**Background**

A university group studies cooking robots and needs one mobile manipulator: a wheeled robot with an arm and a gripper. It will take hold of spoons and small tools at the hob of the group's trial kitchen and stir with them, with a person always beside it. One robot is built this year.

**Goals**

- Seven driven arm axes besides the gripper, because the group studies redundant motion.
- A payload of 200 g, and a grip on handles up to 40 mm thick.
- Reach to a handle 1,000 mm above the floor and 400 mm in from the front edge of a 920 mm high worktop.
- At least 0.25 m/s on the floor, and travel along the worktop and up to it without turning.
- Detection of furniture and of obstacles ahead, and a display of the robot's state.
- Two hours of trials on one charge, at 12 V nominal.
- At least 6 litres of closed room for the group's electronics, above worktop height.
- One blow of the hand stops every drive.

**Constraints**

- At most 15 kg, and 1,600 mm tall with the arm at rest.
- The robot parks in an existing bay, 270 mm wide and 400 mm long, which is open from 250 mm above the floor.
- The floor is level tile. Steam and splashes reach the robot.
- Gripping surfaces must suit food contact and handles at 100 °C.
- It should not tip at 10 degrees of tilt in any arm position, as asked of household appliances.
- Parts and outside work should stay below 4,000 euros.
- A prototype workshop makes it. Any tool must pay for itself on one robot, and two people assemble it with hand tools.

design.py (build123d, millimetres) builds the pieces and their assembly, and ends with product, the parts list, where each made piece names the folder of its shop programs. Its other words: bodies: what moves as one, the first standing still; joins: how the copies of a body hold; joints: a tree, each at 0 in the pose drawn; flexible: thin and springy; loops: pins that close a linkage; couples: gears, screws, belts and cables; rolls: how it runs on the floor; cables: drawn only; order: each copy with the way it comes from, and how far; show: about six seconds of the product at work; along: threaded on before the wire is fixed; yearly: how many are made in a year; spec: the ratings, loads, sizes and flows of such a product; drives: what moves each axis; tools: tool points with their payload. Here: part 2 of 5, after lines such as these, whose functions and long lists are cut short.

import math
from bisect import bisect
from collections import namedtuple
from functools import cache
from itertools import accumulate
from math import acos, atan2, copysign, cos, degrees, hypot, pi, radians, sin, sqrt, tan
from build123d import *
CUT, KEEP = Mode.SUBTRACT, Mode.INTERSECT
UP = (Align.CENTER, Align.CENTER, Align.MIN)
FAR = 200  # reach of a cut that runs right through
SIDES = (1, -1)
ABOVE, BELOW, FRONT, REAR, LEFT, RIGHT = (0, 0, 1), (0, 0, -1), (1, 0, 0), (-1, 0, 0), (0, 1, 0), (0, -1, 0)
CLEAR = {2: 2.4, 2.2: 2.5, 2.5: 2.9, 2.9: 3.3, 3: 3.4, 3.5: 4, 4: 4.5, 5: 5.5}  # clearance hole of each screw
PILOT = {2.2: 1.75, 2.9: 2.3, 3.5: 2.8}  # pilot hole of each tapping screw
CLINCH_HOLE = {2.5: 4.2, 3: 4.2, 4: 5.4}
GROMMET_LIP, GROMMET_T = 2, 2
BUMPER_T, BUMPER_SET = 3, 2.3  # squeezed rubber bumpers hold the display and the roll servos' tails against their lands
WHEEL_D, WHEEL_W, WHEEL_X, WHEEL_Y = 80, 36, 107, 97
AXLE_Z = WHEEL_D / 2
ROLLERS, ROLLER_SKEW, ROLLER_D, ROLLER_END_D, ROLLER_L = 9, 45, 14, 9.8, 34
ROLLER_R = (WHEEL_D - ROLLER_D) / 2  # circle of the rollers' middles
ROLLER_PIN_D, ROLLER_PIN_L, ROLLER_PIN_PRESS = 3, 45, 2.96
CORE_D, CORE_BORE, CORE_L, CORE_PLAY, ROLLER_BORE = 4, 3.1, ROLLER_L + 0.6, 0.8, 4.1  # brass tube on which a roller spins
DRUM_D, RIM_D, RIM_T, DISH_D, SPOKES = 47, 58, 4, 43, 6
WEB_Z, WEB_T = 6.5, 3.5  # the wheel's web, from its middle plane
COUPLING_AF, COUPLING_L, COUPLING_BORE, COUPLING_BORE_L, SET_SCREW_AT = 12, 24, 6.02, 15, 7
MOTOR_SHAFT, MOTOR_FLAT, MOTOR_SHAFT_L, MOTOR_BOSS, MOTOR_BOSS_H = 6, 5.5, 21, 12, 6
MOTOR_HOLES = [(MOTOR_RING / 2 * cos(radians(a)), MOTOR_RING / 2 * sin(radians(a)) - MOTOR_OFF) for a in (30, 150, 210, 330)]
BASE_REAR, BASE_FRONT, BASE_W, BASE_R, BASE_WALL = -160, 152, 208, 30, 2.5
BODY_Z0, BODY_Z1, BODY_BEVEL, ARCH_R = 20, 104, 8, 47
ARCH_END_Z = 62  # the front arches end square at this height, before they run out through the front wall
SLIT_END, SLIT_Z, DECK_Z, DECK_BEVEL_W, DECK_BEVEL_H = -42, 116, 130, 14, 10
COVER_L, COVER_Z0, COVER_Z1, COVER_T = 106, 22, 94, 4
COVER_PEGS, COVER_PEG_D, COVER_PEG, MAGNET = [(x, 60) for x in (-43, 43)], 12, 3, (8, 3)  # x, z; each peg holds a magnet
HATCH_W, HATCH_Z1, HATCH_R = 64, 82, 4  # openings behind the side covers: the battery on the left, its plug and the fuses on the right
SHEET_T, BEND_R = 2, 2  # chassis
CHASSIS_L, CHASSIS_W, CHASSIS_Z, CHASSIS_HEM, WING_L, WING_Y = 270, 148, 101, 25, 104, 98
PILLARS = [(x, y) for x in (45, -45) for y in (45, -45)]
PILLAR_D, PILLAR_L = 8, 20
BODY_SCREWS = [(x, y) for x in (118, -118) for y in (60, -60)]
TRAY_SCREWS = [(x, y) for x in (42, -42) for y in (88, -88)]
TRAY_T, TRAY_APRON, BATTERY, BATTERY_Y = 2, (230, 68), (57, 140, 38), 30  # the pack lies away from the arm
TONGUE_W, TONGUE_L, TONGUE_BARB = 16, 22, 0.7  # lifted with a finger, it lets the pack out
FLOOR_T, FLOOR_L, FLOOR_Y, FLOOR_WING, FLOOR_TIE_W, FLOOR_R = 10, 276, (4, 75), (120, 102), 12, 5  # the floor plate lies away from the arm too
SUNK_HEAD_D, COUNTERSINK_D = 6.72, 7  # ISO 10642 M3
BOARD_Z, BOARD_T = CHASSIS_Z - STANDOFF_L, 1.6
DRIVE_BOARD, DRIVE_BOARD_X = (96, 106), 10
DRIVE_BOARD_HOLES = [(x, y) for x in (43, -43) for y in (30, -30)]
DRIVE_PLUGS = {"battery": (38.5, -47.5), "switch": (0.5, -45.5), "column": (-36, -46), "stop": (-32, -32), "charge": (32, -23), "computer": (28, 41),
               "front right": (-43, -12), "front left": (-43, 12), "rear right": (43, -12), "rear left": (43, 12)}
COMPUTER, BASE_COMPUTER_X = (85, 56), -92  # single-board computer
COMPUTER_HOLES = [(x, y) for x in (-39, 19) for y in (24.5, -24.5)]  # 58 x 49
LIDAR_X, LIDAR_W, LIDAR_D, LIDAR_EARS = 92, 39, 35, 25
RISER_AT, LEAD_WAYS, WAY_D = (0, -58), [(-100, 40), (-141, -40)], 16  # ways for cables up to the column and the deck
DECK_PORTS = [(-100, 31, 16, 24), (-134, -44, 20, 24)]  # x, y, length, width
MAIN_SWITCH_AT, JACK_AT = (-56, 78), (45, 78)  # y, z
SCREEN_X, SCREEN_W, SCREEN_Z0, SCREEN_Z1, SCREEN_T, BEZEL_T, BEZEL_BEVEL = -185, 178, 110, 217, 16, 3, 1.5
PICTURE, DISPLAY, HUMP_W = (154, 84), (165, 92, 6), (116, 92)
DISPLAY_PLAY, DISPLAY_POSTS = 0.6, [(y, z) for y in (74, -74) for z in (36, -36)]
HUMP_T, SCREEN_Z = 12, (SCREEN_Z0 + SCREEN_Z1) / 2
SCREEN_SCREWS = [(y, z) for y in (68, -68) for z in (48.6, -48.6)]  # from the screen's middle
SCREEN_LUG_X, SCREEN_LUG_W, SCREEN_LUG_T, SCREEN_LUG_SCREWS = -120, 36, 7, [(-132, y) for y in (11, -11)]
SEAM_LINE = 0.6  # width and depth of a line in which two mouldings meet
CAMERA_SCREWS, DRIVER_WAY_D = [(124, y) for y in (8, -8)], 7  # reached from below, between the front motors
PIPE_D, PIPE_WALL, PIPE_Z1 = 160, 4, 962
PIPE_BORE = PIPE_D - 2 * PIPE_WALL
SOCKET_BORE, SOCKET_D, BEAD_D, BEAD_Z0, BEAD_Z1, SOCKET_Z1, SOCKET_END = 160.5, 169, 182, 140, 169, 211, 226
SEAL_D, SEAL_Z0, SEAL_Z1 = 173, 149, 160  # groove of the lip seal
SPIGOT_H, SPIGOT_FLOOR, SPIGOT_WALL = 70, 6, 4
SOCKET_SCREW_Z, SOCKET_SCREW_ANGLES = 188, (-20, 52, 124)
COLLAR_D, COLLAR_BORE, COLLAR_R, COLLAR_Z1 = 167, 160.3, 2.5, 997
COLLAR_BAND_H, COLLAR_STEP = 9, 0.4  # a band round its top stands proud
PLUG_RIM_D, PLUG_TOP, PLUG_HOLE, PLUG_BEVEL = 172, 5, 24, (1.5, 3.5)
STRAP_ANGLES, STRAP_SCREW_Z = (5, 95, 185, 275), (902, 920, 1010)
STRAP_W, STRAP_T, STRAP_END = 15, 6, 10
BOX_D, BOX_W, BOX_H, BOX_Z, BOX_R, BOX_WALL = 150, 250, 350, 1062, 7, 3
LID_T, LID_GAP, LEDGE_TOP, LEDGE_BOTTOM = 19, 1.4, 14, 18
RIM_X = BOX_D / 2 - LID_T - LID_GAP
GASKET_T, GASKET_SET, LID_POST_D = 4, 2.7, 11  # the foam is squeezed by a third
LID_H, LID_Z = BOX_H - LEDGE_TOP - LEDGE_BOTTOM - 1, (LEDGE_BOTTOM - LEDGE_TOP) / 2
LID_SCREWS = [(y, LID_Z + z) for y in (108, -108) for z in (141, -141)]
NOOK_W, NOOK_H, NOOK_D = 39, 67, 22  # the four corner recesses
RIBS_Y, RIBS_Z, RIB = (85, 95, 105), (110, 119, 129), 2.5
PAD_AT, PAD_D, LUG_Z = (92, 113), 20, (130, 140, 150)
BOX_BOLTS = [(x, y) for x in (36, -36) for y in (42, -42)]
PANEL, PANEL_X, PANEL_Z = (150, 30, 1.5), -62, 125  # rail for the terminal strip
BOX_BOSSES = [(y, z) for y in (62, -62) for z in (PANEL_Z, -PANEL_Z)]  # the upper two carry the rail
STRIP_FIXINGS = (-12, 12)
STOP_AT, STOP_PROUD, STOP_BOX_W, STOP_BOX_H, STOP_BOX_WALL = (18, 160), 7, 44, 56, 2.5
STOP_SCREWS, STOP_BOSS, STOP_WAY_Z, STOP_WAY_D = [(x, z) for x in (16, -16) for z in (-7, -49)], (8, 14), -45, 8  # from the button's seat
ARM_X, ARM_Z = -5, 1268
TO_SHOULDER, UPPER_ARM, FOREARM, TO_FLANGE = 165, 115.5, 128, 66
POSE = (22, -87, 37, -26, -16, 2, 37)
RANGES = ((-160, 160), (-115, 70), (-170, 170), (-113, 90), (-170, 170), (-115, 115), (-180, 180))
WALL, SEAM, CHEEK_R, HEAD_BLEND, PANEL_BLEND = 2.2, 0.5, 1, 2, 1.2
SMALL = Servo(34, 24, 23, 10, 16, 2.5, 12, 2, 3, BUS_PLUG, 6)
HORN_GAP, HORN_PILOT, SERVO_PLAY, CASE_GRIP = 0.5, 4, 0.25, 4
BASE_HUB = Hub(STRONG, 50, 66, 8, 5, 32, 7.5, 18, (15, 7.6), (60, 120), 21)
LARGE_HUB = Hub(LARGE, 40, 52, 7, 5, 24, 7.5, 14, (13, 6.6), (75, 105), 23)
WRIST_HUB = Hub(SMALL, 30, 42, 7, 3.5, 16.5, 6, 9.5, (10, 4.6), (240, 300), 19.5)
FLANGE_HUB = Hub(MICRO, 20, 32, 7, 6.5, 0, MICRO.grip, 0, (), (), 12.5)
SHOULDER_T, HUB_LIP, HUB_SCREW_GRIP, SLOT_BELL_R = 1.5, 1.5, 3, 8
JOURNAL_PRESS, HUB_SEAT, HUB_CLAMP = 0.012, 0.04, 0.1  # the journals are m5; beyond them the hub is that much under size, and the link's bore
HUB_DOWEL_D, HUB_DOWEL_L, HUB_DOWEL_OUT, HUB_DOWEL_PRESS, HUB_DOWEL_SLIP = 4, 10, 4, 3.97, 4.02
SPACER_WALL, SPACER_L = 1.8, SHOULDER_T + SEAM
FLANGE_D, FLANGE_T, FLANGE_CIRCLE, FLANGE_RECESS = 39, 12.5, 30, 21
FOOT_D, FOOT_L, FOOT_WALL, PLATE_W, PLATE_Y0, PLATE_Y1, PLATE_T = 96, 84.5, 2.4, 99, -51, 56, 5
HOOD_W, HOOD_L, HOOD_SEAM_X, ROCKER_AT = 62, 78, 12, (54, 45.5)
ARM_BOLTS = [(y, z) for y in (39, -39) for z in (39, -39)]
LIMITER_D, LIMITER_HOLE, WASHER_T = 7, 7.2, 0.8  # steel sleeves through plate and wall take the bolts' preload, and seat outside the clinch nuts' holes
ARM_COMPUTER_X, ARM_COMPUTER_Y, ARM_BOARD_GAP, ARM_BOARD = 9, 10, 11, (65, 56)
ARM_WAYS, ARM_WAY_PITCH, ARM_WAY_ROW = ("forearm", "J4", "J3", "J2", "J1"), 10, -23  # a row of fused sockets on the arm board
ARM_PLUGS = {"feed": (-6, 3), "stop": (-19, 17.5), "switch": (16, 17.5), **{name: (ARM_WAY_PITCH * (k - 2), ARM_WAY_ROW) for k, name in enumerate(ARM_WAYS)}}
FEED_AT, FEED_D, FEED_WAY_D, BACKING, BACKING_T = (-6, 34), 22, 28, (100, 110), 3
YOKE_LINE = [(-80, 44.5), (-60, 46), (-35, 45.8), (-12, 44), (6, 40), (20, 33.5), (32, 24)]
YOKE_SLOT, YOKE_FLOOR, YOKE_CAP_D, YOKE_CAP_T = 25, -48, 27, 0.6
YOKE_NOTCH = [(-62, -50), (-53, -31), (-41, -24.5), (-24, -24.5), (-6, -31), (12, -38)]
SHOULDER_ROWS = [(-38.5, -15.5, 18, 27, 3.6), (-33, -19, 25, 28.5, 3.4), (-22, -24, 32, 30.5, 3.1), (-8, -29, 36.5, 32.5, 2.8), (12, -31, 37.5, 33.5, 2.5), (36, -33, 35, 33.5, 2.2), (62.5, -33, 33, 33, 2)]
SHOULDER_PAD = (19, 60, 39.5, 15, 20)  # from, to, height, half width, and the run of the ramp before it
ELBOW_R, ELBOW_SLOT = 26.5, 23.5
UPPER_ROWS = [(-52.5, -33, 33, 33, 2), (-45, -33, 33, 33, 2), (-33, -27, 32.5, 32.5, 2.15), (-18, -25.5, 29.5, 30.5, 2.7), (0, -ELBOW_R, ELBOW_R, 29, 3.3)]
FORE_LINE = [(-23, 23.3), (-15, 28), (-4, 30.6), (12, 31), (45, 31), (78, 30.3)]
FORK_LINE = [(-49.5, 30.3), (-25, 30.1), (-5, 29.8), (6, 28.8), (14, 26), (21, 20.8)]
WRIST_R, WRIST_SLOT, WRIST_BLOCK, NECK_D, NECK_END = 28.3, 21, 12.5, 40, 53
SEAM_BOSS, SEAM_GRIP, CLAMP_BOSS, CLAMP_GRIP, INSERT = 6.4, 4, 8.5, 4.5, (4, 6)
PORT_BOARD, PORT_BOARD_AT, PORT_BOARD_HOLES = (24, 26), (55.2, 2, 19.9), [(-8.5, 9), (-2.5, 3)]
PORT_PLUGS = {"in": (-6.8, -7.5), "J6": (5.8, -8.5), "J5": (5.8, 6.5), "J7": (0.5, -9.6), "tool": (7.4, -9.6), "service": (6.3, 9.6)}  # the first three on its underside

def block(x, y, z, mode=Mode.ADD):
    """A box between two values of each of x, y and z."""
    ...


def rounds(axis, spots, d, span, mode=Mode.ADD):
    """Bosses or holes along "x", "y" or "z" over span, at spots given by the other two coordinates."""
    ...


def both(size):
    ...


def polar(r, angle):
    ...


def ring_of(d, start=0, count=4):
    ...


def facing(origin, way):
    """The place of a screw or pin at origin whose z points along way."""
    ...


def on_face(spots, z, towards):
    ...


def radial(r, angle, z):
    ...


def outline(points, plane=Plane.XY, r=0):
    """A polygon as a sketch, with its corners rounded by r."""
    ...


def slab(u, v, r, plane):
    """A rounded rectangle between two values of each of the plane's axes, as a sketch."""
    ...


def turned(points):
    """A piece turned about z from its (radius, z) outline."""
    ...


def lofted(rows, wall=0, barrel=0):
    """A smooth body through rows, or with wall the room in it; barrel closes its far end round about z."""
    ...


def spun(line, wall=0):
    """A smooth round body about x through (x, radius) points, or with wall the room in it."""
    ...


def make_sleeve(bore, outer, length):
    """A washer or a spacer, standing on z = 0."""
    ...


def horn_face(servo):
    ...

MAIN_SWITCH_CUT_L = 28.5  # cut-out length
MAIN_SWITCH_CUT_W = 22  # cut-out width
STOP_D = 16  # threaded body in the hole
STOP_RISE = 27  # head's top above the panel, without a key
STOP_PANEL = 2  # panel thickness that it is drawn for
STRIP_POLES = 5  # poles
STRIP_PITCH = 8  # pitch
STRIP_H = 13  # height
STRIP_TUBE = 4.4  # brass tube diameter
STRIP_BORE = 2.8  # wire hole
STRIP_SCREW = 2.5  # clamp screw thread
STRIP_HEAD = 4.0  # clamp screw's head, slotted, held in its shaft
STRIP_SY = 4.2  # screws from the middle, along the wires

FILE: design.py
def make_strip_screws():
    tip = 1.2 + STRIP_TUBE / 2 + STRIP_BORE / 2
    with BuildPart() as screws:
        with GridLocations(STRIP_PITCH, 1, STRIP_POLES, 1):
            with Locations((0, -STRIP_SY, tip), (0, STRIP_SY, tip)):
                Cylinder(STRIP_SCREW / 2, STRIP_H - 1.5 - tip, align=(Align.CENTER, Align.CENTER, Align.MIN))
            with Locations((0, -STRIP_SY, STRIP_H - 1.5), (0, STRIP_SY, STRIP_H - 1.5)):
                Cylinder(STRIP_HEAD / 2, 0.7 * STRIP_SCREW, align=(Align.CENTER, Align.CENTER, Align.MAX))
                Box(STRIP_HEAD + 1, 0.8, 1.8, mode=Mode.SUBTRACT)
    return screws.part


GLAND_D = 12  # entry thread, major diameter
GLAND_TL = 8  # length of the entry thread, from the hexagon
GLAND_RING = 1  # sealing ring under the hexagon, squeezed
GLAND_S = 15  # spanner size of body and dome nut
GLAND_H = 21  # height above the panel, tightened
GLAND_HEX = 5.0  # top of the body's hexagon above the panel
GLAND_NECK = 12.4  # neck inside the dome nut
GLAND_SEAL = 9.8  # outside of the seal
GLAND_CMAX = 7  # thickest cable
GLAND_NS = 18  # spanner size of the locknut
GLAND_NT = 5  # thickness of the locknut
GLAND_PANEL = 2  # panel between sealing ring and locknut, as drawn


def gland_helper(s, z, h):
    with BuildPart() as hexagon:
        with Locations((0, 0, z)):
            Cylinder(0.578 * s, h, align=(Align.CENTER, Align.CENTER, Align.MIN))
        chamfer(hexagon.faces().sort_by(Axis.Z)[-1].edges(), 0.05 * s)
        with BuildSketch(Plane.XY.offset(z)):
            RegularPolygon(s / 2, 6, major_radius=False)
        extrude(amount=h, mode=Mode.INTERSECT)
    return hexagon.part


def make_gland_body():
    r, top, end = GLAND_D / 2, 0.66 * GLAND_H, GLAND_RING - GLAND_TL
    with BuildPart() as body:
        add(gland_helper(GLAND_S, GLAND_RING, GLAND_HEX - GLAND_RING))
        with BuildSketch(Plane.XZ):  # entry thread below, neck for the dome nut above
            Polygon((0, end), (r - 0.7, end), (r, end + 0.7), (r, GLAND_RING + 0.5), (GLAND_NECK / 2, GLAND_RING + 0.5), (GLAND_NECK / 2, top), (0, top), align=None)
        revolve(axis=Axis.Z)
        with BuildSketch(Plane.XZ):  # cable bore, and the pocket of the seal
            Polygon((0, -GLAND_TL - 1), (GLAND_CMAX / 2 + 0.4, -GLAND_TL - 1), (GLAND_CMAX / 2 + 0.4, GLAND_HEX), (GLAND_SEAL / 2, GLAND_HEX), (GLAND_SEAL / 2, top + 1), (0, top + 1), align=None)
        revolve(axis=Axis.Z, mode=Mode.SUBTRACT)
    return body.part


def make_gland_seal():
    with BuildPart() as seal:
        with BuildSketch(Plane.XZ):
            Polygon((GLAND_CMAX / 2, GLAND_HEX), (GLAND_SEAL / 2 - 0.05, GLAND_HEX), (GLAND_SEAL / 2 - 0.05, 0.7 * GLAND_H), (GLAND_CMAX / 2 + 0.6, 0.93 * GLAND_H), (GLAND_CMAX / 2, 0.93 * GLAND_H), align=None)
        revolve(axis=Axis.Z)
        with BuildSketch():  # the sealing ring under the hexagon
            Circle(GLAND_S / 2)
            Circle(GLAND_D / 2 + 0.1, mode=Mode.SUBTRACT)
        extrude(amount=GLAND_RING)
    return seal.part


def make_gland_dome_nut():
    low, mouth = GLAND_HEX + 1, GLAND_CMAX / 2 + 0.7
    with BuildPart() as nut:
        add(gland_helper(GLAND_S, low, 0.64 * GLAND_H - low))
        with BuildSketch(Plane.XZ):  # the rounded dome
            with BuildLine():
                Polyline((0, low), (0.48 * GLAND_S, low), (0.48 * GLAND_S, 0.7 * GLAND_H))
                RadiusArc((0.48 * GLAND_S, 0.7 * GLAND_H), (mouth + 0.5, GLAND_H), -0.42 * GLAND_S)
                Polyline((mouth + 0.5, GLAND_H), (0, GLAND_H), (0, low))
            make_face()
        revolve(axis=Axis.Z)
        with BuildSketch(Plane.XZ):  # thread, then the cone that squeezes the seal
            Polygon((0, low - 1), (GLAND_NECK / 2 + 0.05, low - 1), (GLAND_NECK / 2 + 0.05, 0.67 * GLAND_H), (GLAND_SEAL / 2, 0.7 * GLAND_H + 0.1), (mouth, 0.93 * GLAND_H), (mouth, GLAND_H + 1), (0, GLAND_H + 1), align=None)
        revolve(axis=Axis.Z, mode=Mode.SUBTRACT)
    return nut.part


def make_gland_locknut():
    with BuildPart() as nut:
        add(gland_helper(GLAND_NS, GLAND_PANEL, GLAND_NT), rotation=(180, 0, 0))
        Cylinder(GLAND_D / 2 + 0.05, 4 * GLAND_H, mode=Mode.SUBTRACT)
    return nut.part


# ---------------------------------------------------------------- wheels

def roller_places(hand):
    """Each roller's middle in the wheel, with z along its pin; the first one lies on the floor."""
    return [Rot(0, 0, 90 + 360 * k / ROLLERS) * Pos(ROLLER_R, 0, 0) * Rot(hand * ROLLER_SKEW, 0, 0) for k in range(ROLLERS)]


@cache
def make_roller():
    with BuildPart() as roller:
        with BuildSketch(Plane.XZ):
            with BuildLine():
                crown = ThreePointArc((ROLLER_END_D / 2, -ROLLER_L / 2), (ROLLER_D / 2, 0), (ROLLER_END_D / 2, ROLLER_L / 2))
                Polyline(crown @ 1, (ROLLER_BORE / 2, ROLLER_L / 2), (ROLLER_BORE / 2, -ROLLER_L / 2), crown @ 0)
            make_face()
        revolve(axis=Axis.Z)
    return roller.part


def make_roller_core():
    return make_sleeve(CORE_BORE, CORE_D, CORE_L)


def wheel_hub(hand):
    """A drum with two toothed rims that carry the roller pins; z points out of the robot."""
    half, reach = WHEEL_W / 2, 15.5  # reach: how far a tooth stands to the side of its roller's middle
    with BuildPart() as hub:
        rounds("z", [(0, 0)], DRUM_D, both(WHEEL_W))
        for side in SIDES:
            way = -side * hand
            with BuildSketch(Plane.XY.offset(side * half)):
                Circle(RIM_D / 2)
                tooth = outline([(22, way * -1), (RIM_D / 2, way * 1), (ROLLER_R + 3.6, way * (reach - 1)), (ROLLER_R - 0.5, way * (reach + 5.5)), (20, way * (reach - 1))], r=2.6)
                with PolarLocations(0, ROLLERS, 90):
                    add(tooth)
            extrude(amount=-side * (RIM_T + 2))
        with Locations(*roller_places(hand)):
            Cylinder(ROLLER_END_D / 2 + 1.6, CORE_L + CORE_PLAY, mode=CUT)  # room for the rollers
            Cylinder(ROLLER_PIN_PRESS / 2, 2 * ROLLER_PIN_L, mode=CUT)
        rounds("z", [(0, 0)], DISH_D, (WEB_Z + WEB_T, half), CUT)
        rounds("z", [(0, 0)], DISH_D, (-half, WEB_Z), CUT)
        rounds("z", [(0, 0)], COUPLING_AF + 8, (-half + 10, WEB_Z))
        with BuildSketch(Plane.XY.offset(WEB_Z + WEB_T)):  # six forked spokes
            Circle(6.5)
            with PolarLocations(5.5, SPOKES):
                for fork in SIDES:
                    Rectangle(DISH_D / 2 - 4.6, 1.6, rotation=fork * 17, align=(Align.MIN, Align.CENTER))
            Circle(4.3, mode=CUT)
        extrude(amount=half - WEB_Z - WEB_T - 1.5)
        with BuildSketch(Plane.XY.offset(WEB_Z)):
            RegularPolygon(COUPLING_AF / 2 + 0.2, 6, major_radius=False)
        extrude(amount=-WHEEL_W, mode=CUT)
        rounds("z", [(0, 0)], CLEAR[4], both(FAR), CUT)
    return hub.part


@cache
def make_wheel_hub_right():
    return wheel_hub(1)


@cache
def make_wheel_hub_left():
    return wheel_hub(-1)


@cache
def make_wheel_coupling():
    with BuildPart() as coupling:
        with BuildSketch():
            RegularPolygon(COUPLING_AF / 2, 6, major_radius=False)
        extrude(amount=COUPLING_L)
        rounds("z", [(0, 0)], COUPLING_BORE, (0, COUPLING_BORE_L), CUT)
        rounds("z", [(0, 0)], 4, (0, COUPLING_L), CUT)
        rounds("y", [(0, SET_SCREW_AT)], 3, (0, COUPLING_AF), CUT)
    return coupling.part


# ---------------------------------------------------------------- base

BASE_COMPUTER = Pos(BASE_COMPUTER_X, 0, BOARD_Z) * Rot(0, 180, 0)
BASE_COMPUTER_HOLES = [(BASE_COMPUTER_X - x, y) for x, y in COMPUTER_HOLES]
M3_STANDOFFS = [(DRIVE_BOARD_X + x, y) for x, y in DRIVE_BOARD_HOLES] + [(LIDAR_X, y) for y in both(2 * LIDAR_EARS)]
CHASSIS_TOP_HOLES = [(PILLARS, CLINCH_HOLE[4]), (BODY_SCREWS + M3_STANDOFFS + BASE_COMPUTER_HOLES, CLINCH_HOLE[3]),
                     ([RISER_AT, LEAD_WAYS[0]], WAY_D), ([(LIDAR_X, 0)], LIDAR_D + 2), (CAMERA_SCREWS, DRIVER_WAY_D)]
MOTOR_WALL_HOLES = [(x + u, AXLE_Z - v) for x in both(2 * WHEEL_X) for u, v in MOTOR_HOLES]
MOTOR_SLOT = MOTOR_BOSS + 0.4


@cache
def make_chassis():
    """A hat of steel sheet: the motors hang on its walls and the battery tray under its flanges."""
    y, top, low, t = CHASSIS_W / 2, CHASSIS_Z, BODY_Z0, SHEET_T
    half = [(y, top), (y, low + t), (WING_Y, low + t), (WING_Y, low), (y - t, low), (y - t, top - t)]
    with BuildPart() as chassis:
        with BuildSketch(Plane.YZ) as hat:
            Polygon(*half, *[(-u, v) for u, v in half[::-1]], align=None)
            for corners, r in (((half[0], half[4]), BEND_R + t), ((half[1], half[5]), BEND_R)):
                fillet([v for v in hat.vertices() if (round(abs(v.X), 3), round(v.Y, 3)) in corners], r)
        extrude(amount=CHASSIS_L / 2, both=True)
        for side in SIDES:
            block((side * WING_L / 2, side * FAR), both(2 * FAR), (0, CHASSIS_HEM), CUT)
            block((side * WHEEL_X - MOTOR_SLOT / 2, side * WHEEL_X + MOTOR_SLOT / 2), both(FAR), (0, AXLE_Z), CUT)
        extrude(slab(both(HATCH_W), (0, HATCH_Z1), HATCH_R, Plane.XZ), FAR, both=True, mode=CUT)
        rounds("y", [(x, AXLE_Z) for x in both(2 * WHEEL_X)], MOTOR_SLOT, both(FAR), CUT)
        rounds("y", MOTOR_WALL_HOLES, CLEAR[3], both(FAR), CUT)
        for spots, d in CHASSIS_TOP_HOLES:
            rounds("z", spots, d, (top - t, top), CUT)
        rounds("z", TRAY_SCREWS, CLINCH_HOLE[3], (low, low + t), CUT)
    return chassis.part


@cache
def make_battery_tray():
    """The battery slides into the tunnel from the left, and a tongue in the roof snaps over its end."""
    wide, long, high = BATTERY
    end, hook, roof, top = BATTERY_Y - long / 2, BATTERY_Y + long / 2 + 0.3, high + 0.6, high + 2.3
    with BuildPart() as tray:
        extrude(slab(both(WING_L), both(2 * WING_Y), 6, Plane.XY), -TRAY_T)
        extrude(slab(both(TRAY_APRON[0]), (-TRAY_APRON[1], FLOOR_Y[0] + 6), 6, Plane.XY), -TRAY_T)  # shuts the chassis beside the floor plate
        extrude(slab(both(wide + 4.6), (-1, top), 2, Plane.XZ.offset(2 - end)), end - 2 - WING_Y)
        extrude(slab(both(wide + 0.8), (0, roof), 7, Plane.XZ.offset(-end)), -FAR, mode=CUT)
        extrude(slab(both(wide - 16), (8, high - 6), 4, Plane.XZ.offset(-end)), 5, mode=CUT)  # passes the plug, and a finger that pushes the pack out
        for x in both(TONGUE_W + 1):
            block((x - 0.5, x + 0.5), (hook - TONGUE_L, FAR), (high, FAR), CUT)
        tongue = [(WING_Y, roof), (hook, roof), (hook, high - TONGUE_BARB), (hook + 3, roof), (hook + 5, roof), (hook + 5, top), (WING_Y, top)]
        extrude(outline(tongue, Plane.YZ), TONGUE_W / 2, both=True)
        rounds("z", TRAY_SCREWS, CLEAR[3], both(FAR), CUT)
    return tray.part


@cache
def make_floor_plate(drilled=True):
    """Shuts the chassis from below, and ties its walls together under their openings. Its weight lies across from the arm."""
    (near, far), (wing_l, wing_y), (x, y) = FLOOR_Y, FLOOR_WING, TRAY_SCREWS[0]
    inner, outer, end = x - FLOOR_TIE_W / 2, x + FLOOR_TIE_W / 2, -y - FLOOR_TIE_W / 2
    half = [(inner, near), (inner, end), (outer, end), (outer, near), (FLOOR_L / 2, near), (FLOOR_L / 2, far), (wing_l / 2, far), (wing_l / 2, wing_y)]
    with BuildPart() as plate:
        extrude(outline(half + [(-u, v) for u, v in half[::-1]], r=FLOOR_R), FLOOR_T, dir=(0, 0, 1))
        if drilled:
            with Locations(*on_face(TRAY_SCREWS, 0, BELOW)):
                CounterSinkHole(CLEAR[3] / 2, COUNTERSINK_D / 2, counter_sink_angle=90)
    return plate.part


def base_outline(inset, z):
    return slab((BASE_REAR + inset, BASE_FRONT - inset), both(BASE_W - 2 * inset), BASE_R - inset, Plane.XY.offset(z))


def body_solid(wall):
    with BuildPart() as solid:
        extrude(base_outline(wall, BODY_Z0 - wall), BODY_Z1 - BODY_Z0 + wall - (BODY_Z1 - CHASSIS_Z) * bool(wall))
        chamfer(solid.edges().group_by(Axis.Z)[-1], BODY_BEVEL - 0.7 * wall)
        for side in SIDES:  # wheel arches
            rounds("y", [(x, AXLE_Z) for x in both(2 * WHEEL_X)], 2 * (ARCH_R + wall), (side * (CHASSIS_W / 2 + 1), side * FAR), CUT)
            for x in both(2 * WHEEL_X):
                block((x - ARCH_R - wall, x + ARCH_R + wall), (side * (CHASSIS_W / 2 + 1), side * FAR), (0, AXLE_Z), CUT)
    return solid.part


@cache
def make_body():
    with BuildPart() as body:
        add(body_solid(0))
        add(body_solid(BASE_WALL), mode=CUT)
        for spots, d in ((PILLARS, PILLAR_D + 0.4), (BODY_SCREWS, CLEAR[3]), ([RISER_AT, *LEAD_WAYS], WAY_D + 2 * GROMMET_LIP + 1), ([(LIDAR_X, 0)], LIDAR_D + 2),
                         (CAMERA_SCREWS, DRIVER_WAY_D)):
            rounds("z", spots, d, (CHASSIS_Z - 1, FAR), CUT)
        for side in SIDES:
            block((WHEEL_X, FAR), (side * (CHASSIS_W / 2 + 1), side * FAR), (0, ARCH_END_Z), CUT)
        floor = BASE_W / 2 - COVER_PEG - MAGNET[1]
        for side in SIDES:  # sockets for the side covers' pegs, each over a magnet
            rounds("y", COVER_PEGS, COVER_PEG_D + 5, (side * (floor - 1.5), side * (BASE_W / 2 - 1)))
            rounds("y", COVER_PEGS, COVER_PEG_D + 0.6, (side * (BASE_W / 2 - COVER_PEG - 0.5), side * FAR), CUT)
            rounds("y", COVER_PEGS, MAGNET[0] + 0.3, (side * floor, side * FAR), CUT)
        extrude(slab(both(HATCH_W), (0, HATCH_Z1), HATCH_R, Plane.XZ), FAR, both=True, mode=CUT)
        y, z = MAIN_SWITCH_AT
        block((-FAR, BASE_REAR + 5), [y + v for v in both(MAIN_SWITCH_CUT_L + 0.2)], [z + v for v in both(MAIN_SWITCH_CUT_W)], CUT)  # rocker cut-out 28.5 x 22
        rounds("x", [JACK_AT], 8.2, (-FAR, BASE_REAR + 5), CUT)
    return body.part


@cache
def make_side_cover():
    """Lies on the body's side wall; y points outward."""
    with BuildPart() as cover:
        extrude(slab(both(COVER_L), (COVER_Z0, COVER_Z1), 3, Plane.XZ), -COVER_T)
        chamfer(cover.faces().sort_by(Axis.Y)[-1].edges(), 1.5)
        extrude(slab(both(COVER_L - 6), (COVER_Z0 + 3, COVER_Z1 - 3), 2, Plane.XZ), -2, mode=CUT)
        rounds("y", COVER_PEGS, COVER_PEG_D, (-COVER_PEG, 2))
        rounds("y", COVER_PEGS, MAGNET[0] + 0.3, (-FAR, MAGNET[1] - COVER_PEG), CUT)
    return cover.part


def deck_solid(wall):
    with BuildPart() as solid:
        extrude(base_outline(BODY_BEVEL + wall, BODY_Z1 - wall), DECK_Z - BODY_Z1)
        chamfer(solid.edges().group_by(Axis.Z)[-1], DECK_BEVEL_W - wall / 2, DECK_BEVEL_H - wall / 2, reference=solid.faces().sort_by(Axis.Z)[-1])
    return solid.part


@cache
def make_deck():
    with BuildPart() as deck:
        add(deck_solid(0))
        add(deck_solid(BASE_WALL), mode=CUT)
        block((SLIT_END, FAR), both(2 * FAR), (0, SLIT_Z), CUT)  # the slit that the lidar looks through
        seat = CHASSIS_Z + PILLAR_L
        rounds("z", PILLARS, 16, (seat, DECK_Z - 1))
        for at in both(2 * PILLARS[0][0]):  # ribs between the pillars
            block((at - 1, at + 1), both(150), (seat + 1, DECK_Z - 1))
            block((-120, 120), (at - 1, at + 1), (seat + 1, DECK_Z - 1))
        rounds("z", PILLARS, CLEAR[4], both(2 * FAR), CUT)
        rounds("z", [RISER_AT], WAY_D, both(2 * FAR), CUT)
        rounds("z", CAMERA_SCREWS, CLEAR[3], both(2 * FAR), CUT)
        for x, y, long, wide in DECK_PORTS:
            extrude(slab((x - long / 2, x + long / 2), (y - wide / 2, y + wide / 2), 3, Plane.XY.offset(seat)), 20, mode=CUT)
        wall = BASE_REAR + BODY_BEVEL + 1
        for _, y in SCREEN_LUG_SCREWS:  # ribs under the screen's lug
            rib_line = [(wall, 108), (wall, seat - 1), (wall + 13, DECK_Z - 1), (SLIT_END - 2, DECK_Z - 1), (SLIT_END - 2, seat + 1), (-110, 108)]
            extrude(outline(rib_line, Plane.XZ.offset(-y)), 1.5, both=True)
        rounds("z", SCREEN_LUG_SCREWS, 9, (DECK_Z - 14, DECK_Z - 1))
        rounds("z", SCREEN_LUG_SCREWS, PILOT[3.5], (DECK_Z - 11, FAR), CUT)
    return deck.part


def screen_outline(inset, x):
    return slab(both(SCREEN_W - 2 * inset), both(SCREEN_Z1 - SCREEN_Z0 - 2 * inset), 6 - inset, Plane.YZ.offset(x))


@cache
def make_screen_bezel():
    """x runs from the front face into the case."""
    with BuildPart() as bezel:
        extrude(screen_outline(0, 0), BEZEL_T)
        block(both(FAR), both(PICTURE[0]), both(PICTURE[1]), CUT)
        chamfer(bezel.faces().sort_by(Axis.X)[0].edges(), BEZEL_BEVEL)
        extrude(screen_outline(WALL + 0.2, BEZEL_T), 3)  # lip that locates the back and the display
        block((BEZEL_T, FAR), both(DISPLAY[0] + DISPLAY_PLAY), both(DISPLAY[1] + DISPLAY_PLAY), CUT)
        rounds("x", SCREEN_SCREWS, PILOT[2.2], (0.8, FAR), CUT)
    return bezel.part


@cache
def make_screen_back():
    top, foot = (SCREEN_Z1 - SCREEN_Z0) / 2, BODY_Z1 + 1 - SCREEN_Z
    hump = lambda wall: outline([(SCREEN_T - 1 - wall, HUMP_W[0] / 2 - wall), (SCREEN_T + HUMP_T - wall, HUMP_W[1] / 2 - wall),
                                 (SCREEN_T + HUMP_T - wall, wall - HUMP_W[1] / 2), (SCREEN_T - 1 - wall, wall - HUMP_W[0] / 2)])
    deck, lug = BASE_REAR + BODY_BEVEL - SCREEN_X, DECK_Z - SCREEN_Z
    with BuildPart() as back:
        extrude(screen_outline(0, BEZEL_T), SCREEN_T - BEZEL_T)
        extrude(hump(0), top, both=True)
        extrude(screen_outline(WALL, BEZEL_T), SCREEN_T - BEZEL_T - WALL, mode=CUT)
        extrude(hump(WALL), top - WALL, both=True, mode=CUT)
        block((SCREEN_T + 3, deck), both(70), (foot, foot + 15))  # foot against the deck, and lug on it
        block((SCREEN_T + HUMP_T - 1, SCREEN_LUG_X - SCREEN_X), both(SCREEN_LUG_W), (lug, lug + SCREEN_LUG_T))
        rounds("z", [(x - SCREEN_X, y) for x, y in SCREEN_LUG_SCREWS], CLEAR[3.5], both(FAR), CUT)
        for y in both(SCREEN_LUG_W - 3):  # ribs behind the lug
            block((SCREEN_T + 3.5, SCREEN_T + HUMP_T - 1), (y - 1.5, y + 1.5), both(2 * top - 2))
        rounds("x", DISPLAY_POSTS, 7, (BEZEL_T + DISPLAY[2] + BUMPER_SET, SCREEN_T - 1))  # posts for the bumpers
        rounds("x", SCREEN_SCREWS, SEAM_BOSS, (BEZEL_T + 3, SCREEN_T - 1))
        block((0, BEZEL_T + DISPLAY[2]), both(DISPLAY[0] + DISPLAY_PLAY), both(DISPLAY[1] + DISPLAY_PLAY), CUT)
        rounds("x", SCREEN_SCREWS, CLEAR[2.2], both(FAR), CUT)
        rounds("x", SCREEN_SCREWS, 4.6, (BEZEL_T + 8, FAR), CUT)
        rounds("x", [(-30, 8)], 16, (SCREEN_T, FAR), CUT)  # way for the leads
    return back.part


# ---------------------------------------------------------------- column

SOCKET_SCREWS = [radial(SOCKET_D / 2, angle, SOCKET_SCREW_Z) for angle in SOCKET_SCREW_ANGLES]
PIPE_SCREWS = [radial(PIPE_D / 2, angle, z) for angle in STRAP_ANGLES for z in STRAP_SCREW_Z[:2]]
PLUG_SCREWS = [radial(PIPE_D / 2, angle, STRAP_SCREW_Z[2]) for angle in STRAP_ANGLES]
BEAD_SLOPE, BEAD_R, SOCKET_LEAD_IN = 4, 6.5, 1


@cache
def make_spigot():
    """Stands on the deck inside the pipe's socket."""
    r = PIPE_D / 2
    with BuildPart() as spigot:
        add(turned([(0, 0), (r, 0), (r, SPIGOT_H - 5), (r - 1.5, SPIGOT_H), (r - SPIGOT_WALL, SPIGOT_H), (r - SPIGOT_WALL, SPIGOT_FLOOR), (0, SPIGOT_FLOOR)]))
        with Locations(*[Pos(0, 0, -DECK_Z) * screw * Pos(0, 0, -11) for screw in SOCKET_SCREWS]):
            Cylinder(5, 8)
            Cylinder(PILOT[3.5] / 2, 20, mode=CUT)
        rounds("z", PILLARS, CLEAR[4], both(FAR), CUT)
        rounds("z", [RISER_AT], WAY_D, both(FAR), CUT)
        rounds("z", [(0, 0)], 80, both(FAR), CUT)
    return spigot.part


@cache
def make_pipe():
    """Sewer pipe with its belled socket, bought, cut to length and drilled."""
    r, bell = SOCKET_BORE / 2, SOCKET_D / 2
    outside = [(bell, DECK_Z), (bell, BEAD_Z0), (BEAD_D / 2, BEAD_Z0 + BEAD_SLOPE), (BEAD_D / 2, BEAD_Z1 - BEAD_SLOPE), (bell, BEAD_Z1), (bell, SOCKET_Z1),
               (PIPE_D / 2, SOCKET_END), (PIPE_D / 2, PIPE_Z1)]
    inside = [(PIPE_BORE / 2, PIPE_Z1), (PIPE_BORE / 2, SOCKET_END), (r, SOCKET_Z1), (r, SEAL_Z1), (SEAL_D / 2, SEAL_Z1), (SEAL_D / 2, SEAL_Z0), (r, SEAL_Z0),
              (r, DECK_Z + SOCKET_LEAD_IN), (r + SOCKET_LEAD_IN, DECK_Z)]
    with BuildPart() as pipe:
        with BuildSketch(Plane.XZ) as wall:
            Polygon(*outside, *inside, align=None)
            fillet(wall.vertices().group_by(Axis.X)[-1], BEAD_R)
            fillet(wall.vertices().filter_by(lambda v: v.X > r - 1 and SOCKET_Z1 - 1 < v.Y < SOCKET_END + 1), 15)
        revolve(axis=Axis.Z)
        with Locations(*SOCKET_SCREWS):
            Cylinder(CLEAR[3.5] / 2, 12, mode=CUT)
        with Locations(*PIPE_SCREWS):
            Cylinder(CLEAR[4] / 2, 12, mode=CUT)
    return pipe.part

@cache
def make_collar():
    """The rim of a bought DN 160 cap, cemented round the head plug."""
    low, step, r = PIPE_Z1 + PLUG_BEVEL[1], COLLAR_Z1 - COLLAR_BAND_H, COLLAR_D / 2
    with BuildPart() as collar:
        with BuildSketch(Plane.XZ) as wall:
            Polygon((COLLAR_BORE / 2, low), (r - COLLAR_STEP, low), (r - COLLAR_STEP, step), (r, step), (r, COLLAR_Z1), (COLLAR_BORE / 2, COLLAR_Z1), align=None)
            fillet(wall.vertices().group_by(Axis.X)[-1].sort_by(Axis.Y)[-1], COLLAR_R)
        revolve(axis=Axis.Z)
    return collar.part


@cache
def make_head_plug():
    """A bought DN 160 socket plug that stands on the pipe's end, drilled."""
    r, top = PIPE_D / 2, BOX_Z - PLUG_TOP
    with BuildPart() as plug:
        add(turned([(PIPE_BORE / 2, PIPE_Z1), (r - PLUG_BEVEL[0], PIPE_Z1), (r, PIPE_Z1 + PLUG_BEVEL[1]), (r, top), (PLUG_RIM_D / 2, top), (PLUG_RIM_D / 2, BOX_Z),
                    (PLUG_HOLE / 2, BOX_Z), (PLUG_HOLE / 2, top), (PIPE_BORE / 2, top)]))
        rounds("z", BOX_BOLTS, CLEAR[5], (top, BOX_Z), CUT)
        with Locations(*PLUG_SCREWS):
            Cylinder(CLEAR[4] / 2, 12, mode=CUT)
    return plug.part


STRAP_HOLES = [z - STRAP_SCREW_Z[0] + STRAP_END for z in STRAP_SCREW_Z]
STRAP_L = STRAP_HOLES[-1] + STRAP_END


@cache
def make_strap():
    """Joins pipe and head plug from inside."""
    with BuildPart() as strap:
        block((-STRAP_T, 0), both(STRAP_W), (0, STRAP_L))
        rounds("x", [(0, z) for z in STRAP_HOLES], 4, both(FAR), CUT)
    return strap.part


# ---------------------------------------------------------------- cabinet; its origin is its middle

BOX = Pos(0, 0, BOX_Z + BOX_H / 2)
ARM_ON_BOX = lambda y, z: (ARM_X - z, ARM_Z - BOX_Z - BOX_H / 2 + y)  # from the foot's y, z to the cabinet's x, z
CORNERS = [(y, z) for y in SIDES for z in SIDES]


def lid_outline(inset, x):
    return slab(both(BOX_W - 2 * inset), (LID_Z - LID_H / 2 + inset, LID_Z + LID_H / 2 - inset), 1, Plane.YZ.offset(x))


def door_opening(inset, ear, plane):
    """What a rim, or the gasket, leaves open: an ear at each corner runs right round the lid's screw."""
    w, h, u, v = BOX_W / 2 - inset, LID_H / 2 - inset, LID_SCREWS[0][0] - ear, LID_SCREWS[0][1] - LID_Z - ear
    top = [(w, v), (u, v), (u, h), (-u, h), (-u, v), (-w, v)]
    return outline(top + [(-y, -z) for y, z in top], plane, 3)


def lid_plane(x):
    return Plane((x, 0, LID_Z), x_dir=(0, 1, 0), z_dir=(1, 0, 0))


STOP_SEAT, STOP_WALL_Y = Pos(*STOP_AT, BOX_H / 2 + STOP_PROUD - STOP_RISE), BOX_W / 2 - STOP_AT[1]
GLAND_SEATS = [Pos(0, 0, GLAND_PANEL - BOX_H / 2), facing((ARM_ON_BOX(*FEED_AT)[0], GLAND_PANEL - BOX_W / 2, ARM_ON_BOX(*FEED_AT)[1]), (0, 1, 0))]


@cache
def make_cabinet():
    """A bought switch cabinet, drilled for column, arm, glands and stop button."""
    back, front, w, h, t = -BOX_D / 2, BOX_D / 2, BOX_W / 2, BOX_H / 2, BOX_WALL
    seat = (LEDGE_BOTTOM - h, h - LEDGE_TOP)
    with BuildPart() as room:
        extrude(slab(both(BOX_W - 2 * t), both(BOX_H - 2 * t), BOX_R - t, Plane.YZ.offset(back + t)), BOX_D - 2 * t)
        block((RIM_X - t, FAR), both(2 * FAR), (seat[0] - t, seat[1] + t), CUT)
        for y, z in CORNERS:
            block((-FAR, back + NOOK_D + t), (y * (w - 2 * t - NOOK_W), y * FAR), (z * (h - 2 * t - NOOK_H), z * FAR), CUT)
        rounds("x", BOX_BOSSES, 9, (back, PANEL_X), CUT)
    with BuildPart() as box:
        extrude(slab(both(BOX_W), both(BOX_H), BOX_R, Plane.YZ.offset(back)), BOX_D)
        fillet(box.faces().sort_by(Axis.X)[-1].edges(), 2.5)
        block((RIM_X, FAR), both(2 * FAR), seat, CUT)  # the lid lies between two ledges
        add(room.part, mode=CUT)
        extrude(door_opening(12, 12, lid_plane(RIM_X - t)), t, mode=CUT)
        for y, z in LID_SCREWS:
            block((RIM_X - 14, RIM_X), (y - copysign(6, y), copysign(w - 1, y)), (z - 6, z + 6))
        rounds("x", LID_SCREWS, PILOT[3.5], (RIM_X - 12, FAR), CUT)
        rounds("x", BOX_BOSSES, PILOT[3.5], (back + 2, 0), CUT)
        for y, z in CORNERS:  # corner recesses with their pads and fixing lugs
            edge = w - t - NOOK_W
            extrude(slab(sorted((y * edge, y * (w - t))), sorted((z * (h - t - NOOK_H), z * (h - t))), 3, Plane.YZ.offset(back)), NOOK_D, mode=CUT)
            extrude(slab(sorted((y * (edge - 1), y * (edge + 26))), sorted((z * (h - t - NOOK_H - 1), z * (LUG_Z[-1] + 7))), 8, Plane.YZ.offset(back + 13)), NOOK_D - 12)
            extrude(slab(sorted((y * (PAD_AT[0] - 4.5), y * (PAD_AT[0] + 4.5))), sorted((z * (LUG_Z[0] - 4.5), z * (LUG_Z[-1] + 4.5))), 4.4, Plane.YZ.offset(back)), 14)
            block((back, back + 14), (y * (edge - 1), y * PAD_AT[0]), (z * (LUG_Z[1] - 6), z * (LUG_Z[1] + 6)))
            for fin in both(9):
                block((back + 2, back + 14), (y * PAD_AT[0], y * (PAD_AT[0] + 12)), (z * LUG_Z[1] + fin - 0.8, z * LUG_Z[1] + fin + 0.8))
        rounds("x", [(y * PAD_AT[0], z * PAD_AT[1]) for y, z in CORNERS], PAD_D, (back - RIB - 0.5, back + 14))
        rounds("x", [(y * PAD_AT[0], z * at) for y, z in CORNERS for at in LUG_Z], 4, (back - 1, back + 10), CUT)
        for side in SIDES:  # frame of triple ribs
            for y in RIBS_Y:
                block((back - RIB, back), (side * y - RIB / 2, side * y + RIB / 2), both(2 * (h - t - NOOK_H)))
            for z in RIBS_Z:
                block((back - RIB, back), both(2 * (w - t - NOOK_W)), (side * z - RIB / 2, side * z + RIB / 2))
        rounds("x", [(0, 0)], 17, (back - 1, back + 1), CUT)
        rounds("x", [(0, 0)], 6, (back - 1.5, back + 1))
        for side in SIDES:  # seams that run on from the lid's edge across the lower ledge
            block((RIM_X, RIM_X + SEAM_LINE), (side * (w - SEAM_LINE), side * FAR), (BOX_R - h, seat[0]), CUT)
        rounds("z", BOX_BOLTS, CLEAR[5], (-FAR, t - h), CUT)
        rounds("y", [ARM_ON_BOX(*at) for at in ARM_BOLTS], LIMITER_HOLE, (-FAR, t - w), CUT)
        with Locations(*GLAND_SEATS):  # seats of the M12 glands
            Cylinder(GLAND_D / 2 + 0.15, 4 * t, mode=CUT)
            Cylinder(GLAND_S / 2 + 3, t, align=UP, mode=CUT)
        with Locations(STOP_SEAT):
            rounds("y", STOP_SCREWS, CLEAR[3.5], (STOP_WALL_Y - t, 0), CUT)
            rounds("y", [(0, STOP_WAY_Z)], STOP_WAY_D, (STOP_WALL_Y - t, 0), CUT)
    return box.part


def stop_box_solid(wall, top):
    with BuildPart() as solid:
        with BuildSketch(Plane.XY.offset(-top)):
            Circle(STOP_BOX_W / 2 - wall)
            Rectangle(STOP_BOX_W - 2 * wall, -STOP_WALL_Y, align=(Align.CENTER, Align.MAX))
        extrude(amount=top + wall - STOP_BOX_H)
    return solid.part


@cache
def make_stop_box():
    """Open toward the cabinet's wall, through which it is screwed from inside."""
    with BuildPart() as box:
        add(stop_box_solid(0, 0))
        fillet(box.edges().filter_by(lambda edge: edge.center().Y > STOP_WALL_Y + 1 and edge.bounding_box().size.Z < 1), 1.5)
        add(stop_box_solid(STOP_BOX_WALL, STOP_PANEL), mode=CUT)
        rounds("y", STOP_SCREWS, STOP_BOSS[0], (STOP_WALL_Y, STOP_WALL_Y + STOP_BOSS[1]))
        rounds("y", STOP_SCREWS, PILOT[3.5], (STOP_WALL_Y, STOP_WALL_Y + STOP_BOSS[1] - 2), CUT)
        rounds("z", [(0, 0)], STOP_D + 0.4, (-STOP_PANEL, 0), CUT)
    return box.part


@cache
def make_lid():
    face, rear, seat = BOX_D / 2, BOX_D / 2 - LID_T, RIM_X + GASKET_SET
    with BuildPart() as lid:
        extrude(lid_outline(0, rear), LID_T)
        fillet(lid.faces().sort_by(Axis.X)[-1].edges().filter_by(Axis.Z), 0.9)
        extrude(lid_outline(2, rear), seat - rear, mode=CUT)  # rebate for the gasket
        extrude(lid_outline(BOX_WALL, seat + BOX_WALL), face - seat - 2 * BOX_WALL, mode=CUT)
        extrude(door_opening(10, 11, lid_plane(seat)), BOX_WALL, mode=CUT)
        rounds("x", LID_SCREWS, LID_POST_D, (RIM_X, face - 1))  # posts that set the gasket's squeeze
        rounds("x", LID_SCREWS, CLEAR[3.5], both(FAR), CUT)
        rounds("x", LID_SCREWS, 7.4, (RIM_X + 4, FAR), CUT)
    return lid.part


@cache
def make_lid_gasket():
    with BuildPart() as gasket:
        extrude(slab(both(BOX_W - 5), both(LID_H - 5), 4, Plane.XY), GASKET_T)
        extrude(door_opening(9.5, 10.5, Plane.XY), GASKET_T, mode=CUT)
        rounds("z", [(y, z - LID_Z) for y, z in LID_SCREWS], LID_POST_D + 0.6, both(FAR), CUT)
    return gasket.part


@cache
def make_mounting_plate():
    with BuildPart() as plate:
        extrude(slab(both(PANEL[0]), both(PANEL[1]), 5, Plane.XY), PANEL[2])
        rounds("z", [(y, 0) for y, _ in BOX_BOSSES[::2]], CLEAR[4], both(FAR), CUT)
        rounds("z", [(y, 0) for y in STRIP_FIXINGS], CLINCH_HOLE[2.5], both(FAR), CUT)
    return plate.part


@cache
def make_backing_plate():
    """Spreads the arm's load inside the wall: x is the foot's y, y its z; the lower holes take clinch nuts."""
    with BuildPart() as plate:
        extrude(slab(both(BACKING[1]), both(BACKING[0]), 5, Plane.XY), BACKING_T)
        rounds("z", ARM_BOLTS[:2], CLEAR[4], both(FAR), CUT)
        rounds("z", ARM_BOLTS[2:], CLINCH_HOLE[4], both(FAR), CUT)
        y, z = FEED_AT  # a notch round the gland
        extrude(slab((y - FEED_WAY_D / 2, y + FEED_WAY_D / 2), (z - FEED_WAY_D / 2, FAR), 6, Plane.XY), BACKING_T, mode=CUT)
    return plate.part


# ---------------------------------------------------------------- circuit boards, bare

def bare_board(size, holes, d, pegs):
    with BuildPart() as board:
        extrude(slab(both(size[0]), both(size[1]), BOARD_CORNER, Plane.XY), BOARD_T)
        rounds("z", holes, d, both(FAR), CUT)
        for at, peg_d in pegs:
            rounds("z", [at], peg_d, both(FAR), CUT)
    return board.part


ARM_BOARD_SHIFT = 10  # from the middle of the computer's holes to its own
ARM_BOARD_HOLES = [(x + ARM_BOARD_SHIFT, y) for x, y in COMPUTER_HOLES]
BOARD_CORNER, DRIVE_BOARD_HOLE_D, ARM_BOARD_HOLE_D, PORT_BOARD_HOLE_D = 2, 3.2, 2.7, 2.4
MAIN_FUSE_AT = (19, -47.5)  # holder of an ATO blade fuse


def pegs_of(at, d, *offsets):
    """Holes for the plastic pegs of a socket or holder."""
    return [((at[0] + u, at[1] + v), d) for u, v in offsets]


DRIVE_PEGS = pegs_of(MAIN_FUSE_AT, 2.4, (0, 0)) + pegs_of(DRIVE_PLUGS["switch"], 1.8, (4.24, 1.74)) + pegs_of(DRIVE_PLUGS["stop"], 1.27, (4.5, 0.98), (-4.5, 0.98))
ARM_PEGS = [peg for name in ARM_WAYS for peg in pegs_of(ARM_PLUGS[name], 1.3, (-1.25, -0.67))]
PORT_PEGS = pegs_of(PORT_PLUGS["in"], 1.7, (2.5, -3.59), (-2.5, -3.59))


@cache
def make_drive_board():
    return bare_board(DRIVE_BOARD, DRIVE_BOARD_HOLES, DRIVE_BOARD_HOLE_D, DRIVE_PEGS)


@cache
def make_arm_board():
    return bare_board(ARM_BOARD, ARM_BOARD_HOLES, ARM_BOARD_HOLE_D, ARM_PEGS)


@cache
def make_port_board():
    return bare_board(PORT_BOARD, PORT_BOARD_HOLES, PORT_BOARD_HOLE_D, PORT_PEGS)


# ---------------------------------------------------------------- arm: frames and outer shapes

FOOT = Location(Plane((ARM_X, -BOX_W / 2, ARM_Z), x_dir=(0, -1, 0), z_dir=(-1, 0, 0)))
YOKE = FOOT * Pos(TO_SHOULDER, 0, 0) * Rot(POSE[0], 0, 0)
SHOULDER = YOKE * Rot(0, 0, POSE[1])
UPPER = SHOULDER * Pos(UPPER_ARM, 0, 0) * Rot(POSE[2], 0, 0)
FORE = UPPER * Rot(0, 0, POSE[3])
FORK = FORE * Pos(FOREARM, 0, 0) * Rot(POSE[4], 0, 0)
WRIST = FORK * Rot(0, 0, POSE[5])
TOOL = WRIST * Pos(TO_FLANGE, 0, 0) * Rot(POSE[6], 0, 0)
HAND = TOOL * Rot(-90, 0, 0)


def cheek_edges(body, slot):
    """The curved edges in which the cheeks of a fork end."""
    return body.edges().filter_by(lambda edge: abs(abs(edge.center().Z) - slot) < 0.01 and edge.geom_type != GeomType.LINE)


def flat_rims(body, slot):
    """The edges in which the flats under a fork's cheeks meet the head."""
    return body.edges().filter_by(GeomType.BSPLINE).filter_by(lambda edge: any(abs(abs(v.Z) - slot + SEAM) < 0.01 for v in edge.vertices()) and abs(edge.center().Z) > slot - 1)


def foot_body(wall=0):
    with BuildPart() as body:
        rounds("x", [(0, 0)], FOOT_D - 2 * wall, (PLATE_T - wall, FOOT_L - wall))
        rim = body.edges().filter_by(GeomType.CIRCLE).sort_by(Axis.X)[-1]
        chamfer(rim, 9 - wall / 2, 3.2, reference=body.faces().filter_by(GeomType.CYLINDER)[0])
        with BuildSketch(Plane.XZ.offset(wall - PLATE_Y1)) as hood:  # hood over the computer's ports
            with Locations((PLATE_T - wall, 0)):
                Rectangle(HOOD_L - PLATE_T, HOOD_W - 2 * wall, align=(Align.MIN, Align.CENTER))
            fillet(hood.vertices().group_by(Axis.X)[-1], 9 - wall)
        extrude(amount=PLATE_Y1 - 10)
    return body.part


def yoke_body(wall=0):
    with BuildPart() as caps:  # raised discs over the J2 horn and idler
        add(spun(YOKE_LINE, -YOKE_CAP_T))
        rounds("z", [(0, 0)], YOKE_CAP_D, both(FAR), KEEP)
    with BuildPart() as body:
        add(spun(YOKE_LINE, wall))
        if not wall:
            add(caps.part)
        extrude(slab((YOKE_FLOOR - wall, FAR), both(2 * (YOKE_SLOT + wall)), 9 + wall, Plane.XZ), FAR, both=True, mode=CUT)
        extrude(outline([(YOKE_FLOOR - wall, wall - 19), (YOKE_FLOOR - wall - 7, wall - 37), (0, -37), (0, wall - 19)]), 16 + wall, both=True, mode=CUT)
        # notch in the cheeks and slope of the floor, into which the shoulder folds
        with BuildSketch():
            with BuildLine():
                edge = Spline(*[(x - wall / 2, y + wall) for x, y in YOKE_NOTCH])
                Polyline(edge @ 1, (14, -60), (-63, -60), edge @ 0)
            make_face()
        extrude(amount=FAR, both=True, mode=CUT)
        if not wall:
            fillet(cheek_edges(body, YOKE_SLOT), CHEEK_R)
    return body.part


def shoulder_body(wall=0):
    start, end, height, half, ramp = SHOULDER_PAD
    with BuildPart() as pad:  # raised pad over the tail of the J3 servo
        loft([slab((start - ramp + wall, end + 1 - wall), both(2 * (half + 6 - wall)), 6, Plane.XZ.offset(-24)),
              slab((start + wall, end - 2 - wall), both(2 * (half - wall)), 4, Plane.XZ.offset(wall - height))])
        fillet(pad.edges().group_by(Axis.Y)[-1], 2.5 - wall / 2)
    with BuildPart() as body:
        add(lofted(SHOULDER_ROWS, wall))
        add(pad.part)
        for side in SIDES:  # flats under the yoke's cheeks
            with Locations(facing((2, -8, side * (YOKE_SLOT - SEAM - wall)), (0, 0, side))):
                Cone(43.7 + wall / 2, 53.7 + wall / 2, 16, align=UP, mode=CUT)
            block((-FAR, 2), both(FAR), (side * (YOKE_SLOT - SEAM - wall), side * FAR), CUT)
        if not wall:
            fillet(flat_rims(body, YOKE_SLOT) + body.faces().sort_by(Axis.X)[0].edges(), HEAD_BLEND)
    return body.part


def upper_body(wall=0):
    with BuildPart() as body:
        add(lofted(UPPER_ROWS, wall, ELBOW_R))
        for side in SIDES:  # flats under the forearm's cheeks
            with Locations(facing((2, -1, side * (ELBOW_SLOT - SEAM - wall)), (0, 0, side))):
                Cone(34 + wall / 2, 46 + wall / 2, 14, align=UP, mode=CUT)
        if not wall:
            fillet(flat_rims(body, ELBOW_SLOT), HEAD_BLEND)
    return body.part


def fore_body(wall=0):
    with BuildPart() as slot:  # room for the elbow's head, and for the upper arm at both ends of its swing
        Cylinder(ELBOW_R + 1 + wall, FAR)
        for angle, root, mouth in ((RANGES[3][1], 31, 42), (RANGES[3][0], 27.5, 38)):
            with Locations(facing((0, 0, 0), (*polar(-1, -angle), 0))):
                Cone(root + wall, mouth + wall, 55, align=UP, rotation=(0, 0, 20))
        block((-FAR, 0), both(FAR), both(FAR))
        block(both(FAR), both(FAR), both(2 * (ELBOW_SLOT + wall)), KEEP)
    with BuildPart() as panels:  # raised over the port board and the tail of the J5 servo
        extrude(slab((44, 76), both(24), 4, Plane.XY.offset(20)), 12.3)
        extrude(slab((50, 76), both(20), 2, Plane.XZ.offset(-20)), -11.6)
        fillet(panels.edges().group_by(Axis.Z)[-1] + panels.edges().group_by(Axis.Y)[-1], PANEL_BLEND)
    with BuildPart() as body:
        add(spun(FORE_LINE, wall))
        if not wall:
            add(panels.part)
        add(slot.part, mode=CUT)
        if not wall:  # swelling over the J5 servo's nose
            extrude(slab((38.2, 46), (-SMALL.nose - 1.8, 0), 1.5, Plane.XY), 10, both=True)
        if wall:  # the cheeks are solid
            block((-FAR, ELBOW_R + 2), both(FAR), both(FAR), CUT)
        else:
            fillet(cheek_edges(body, ELBOW_SLOT).filter_by(lambda edge: edge.bounding_box().min.X < 0), CHEEK_R)
    return body.part


def fork_body(wall=0):
    with BuildPart() as body:
        add(spun(FORK_LINE, wall))
        rounds("z", [(0, 0)], 2 * (WRIST_R + 0.7 + wall), both(2 * (WRIST_SLOT + wall)), CUT)
        extrude(outline([(x - wall, y) for x, y in ((40, 40), (-43.5, 40), (-26, 6), (-26, -6), (-43.5, -40), (40, -40))]), WRIST_SLOT + wall, both=True, mode=CUT)
        if wall:  # the cheeks are solid
            block((-WRIST_R, FAR), both(FAR), both(FAR), CUT)
        else:
            fillet(cheek_edges(body, WRIST_SLOT).filter_by(lambda edge: edge.bounding_box().max.X > 0), CHEEK_R)
    return body.part


def wrist_body(wall=0):
    r, low, end = WRIST_R - wall, NECK_D / 2 + SEAM - wall, WRIST_BLOCK - wall
    with BuildPart() as body:
        with BuildSketch() as side:
            with BuildLine():
                arc = ThreePointArc((end, sqrt(r * r - end * end)), polar(r, 135), (-sqrt(r * r - low * low), -low))
                Polyline(arc @ 1, (end, -low), arc @ 0)
            make_face()
            fillet(side.vertices().sort_by(Axis.X)[0], 12 - wall)
        extrude(amount=WRIST_SLOT - SEAM - wall, both=True)
        rounds("x", [(0, 0)], 59.4 - 2 * wall, both(FAR), KEEP)
        rounds("x", [(0, 0)], NECK_D - 2 * wall, (0, NECK_END - wall))
    return body.part


# ---------------------------------------------------------------- arm: hubs

def hub_length(hub):
    """From the servo's horn to the end face of the link that holds the bearing."""
    return hub.start + hub.width + SHOULDER_T


def hub_end(hub):
    return hub_length(hub) + SEAM + hub.grip


def along_link(x):
    """At x in a link: z along the link and -x toward the link's +y, for roll servos, hubs and bearings."""
    return Location(Plane((x, 0, 0), x_dir=(0, -1, 0), z_dir=(1, 0, 0)))


def roll_servo(hub, end):
    return along_link(end - hub_length(hub) - horn_face(hub.servo))


def hub_place(hub, start):
    """The hub in the link that it carries, which begins at start."""
    return along_link(start - SEAM - hub_length(hub))


def on_hub(hub, r, angle):
    """A place half way along the length that the link grips, with z pointing out."""
    return radial(r, angle, hub_end(hub) - hub.grip / 2)


def hub_screws(hub, start):
    return [hub_place(hub, start) * on_hub(hub, hub.d / 2 + HUB_SCREW_GRIP, angle) for angle in hub.screws]


def hub_dowel(hub):
    """In the hub: where a dowel keys it to the link's other half, across from the screws."""
    return on_hub(hub, hub.d / 2, sum(hub.screws) / 2 + 180)


def hub_outside(hub):
    """The outline from the horn up: nose, lip for the bearing's inner ring, journal, and the seat of the link."""
    lip, tight, r, nose, seat, end = hub.d / 2 + HUB_LIP, (hub.d + JOURNAL_PRESS) / 2, (hub.d - HUB_SEAT) / 2, hub.servo.horn / 2, hub.start + hub.width, hub_end(hub)
    return [(nose, 0), (nose, hub.start - HUB_LIP), (lip, hub.start - HUB_LIP), (lip, hub.start), (tight, hub.start), (tight, seat),
            (r, seat + 1), (r, end - 0.6), (r - 0.6, end)]


def lead_slot(hub):
    """The slot in which the leads lie: the height of its floor, the radius of its bell mouths, and one wall as four (y, z)."""
    half, bend, start, end = hub.slot[0] / 2, SLOT_BELL_R, hub.start - HUB_LIP, hub_end(hub)
    inward, run = polar(bend, 35)
    mouth = half + bend - inward
    return hub.d / 2 - hub.slot[1], bend, [(mouth, start), (half, start + run), (half, end - run), (mouth, end)]


def roll_hub(hub):
    """The leads are threaded through the slot with their plugs on; the long nose leaves them room to bend over the servo."""
    servo, (floor, bend, (low, low_neck, high_neck, high)) = hub.servo, lead_slot(hub)
    with BuildPart() as piece:
        add(turned([(HORN_PILOT / 2, 0), *hub_outside(hub), (hub.bore / 2, hub_end(hub)), (hub.bore / 2, hub.floor), (HORN_PILOT / 2, hub.floor)]))
        rounds("z", ring_of(servo.circle), CLEAR[servo.screw], (0, hub.floor), CUT)
        with BuildSketch(Plane.YZ.offset(floor)):
            with BuildLine():
                RadiusArc(low, low_neck, bend)
                Line(low_neck, high_neck)
                RadiusArc(high_neck, high, bend)
                Polyline(high, (0, high[1]), (0, low[1]), low)
            make_face()
            mirror(about=Plane.YZ)
        extrude(amount=hub.d, mode=CUT)
        with Locations(*[on_hub(hub, hub.d / 2, angle) for angle in hub.screws]):
            Cylinder(1.5, hub.d - hub.bore + 2, mode=CUT)
        with Locations(hub_dowel(hub)):
            Cylinder(HUB_DOWEL_PRESS / 2, hub.d - hub.bore + 2, mode=CUT)
    return piece.part


@cache
def make_base_hub():
    return roll_hub(BASE_HUB)


@cache
def make_large_hub():
    return roll_hub(LARGE_HUB)


@cache
def make_wrist_hub():
    return roll_hub(WRIST_HUB)


def spacer_sizes(hub):
    """Bore and outside of the ring between a bearing's inner ring and the link that the hub carries."""
    return hub.d + 0.1, hub.d + 2 * SPACER_WALL


def make_base_spacer():
    return make_sleeve(*spacer_sizes(BASE_HUB), SPACER_L)


def make_large_spacer():
    return make_sleeve(*spacer_sizes(LARGE_HUB), SPACER_L)


def make_wrist_spacer():
    return make_sleeve(*spacer_sizes(WRIST_HUB), SPACER_L)


FLANGE_L = hub_length(FLANGE_HUB) + SEAM + FLANGE_T
FLANGE_SEAT, FLANGE_JOURNAL, FLANGE_NECK = FLANGE_HUB.start + FLANGE_HUB.width, FLANGE_HUB.d + JOURNAL_PRESS, FLANGE_HUB.start - 0.5
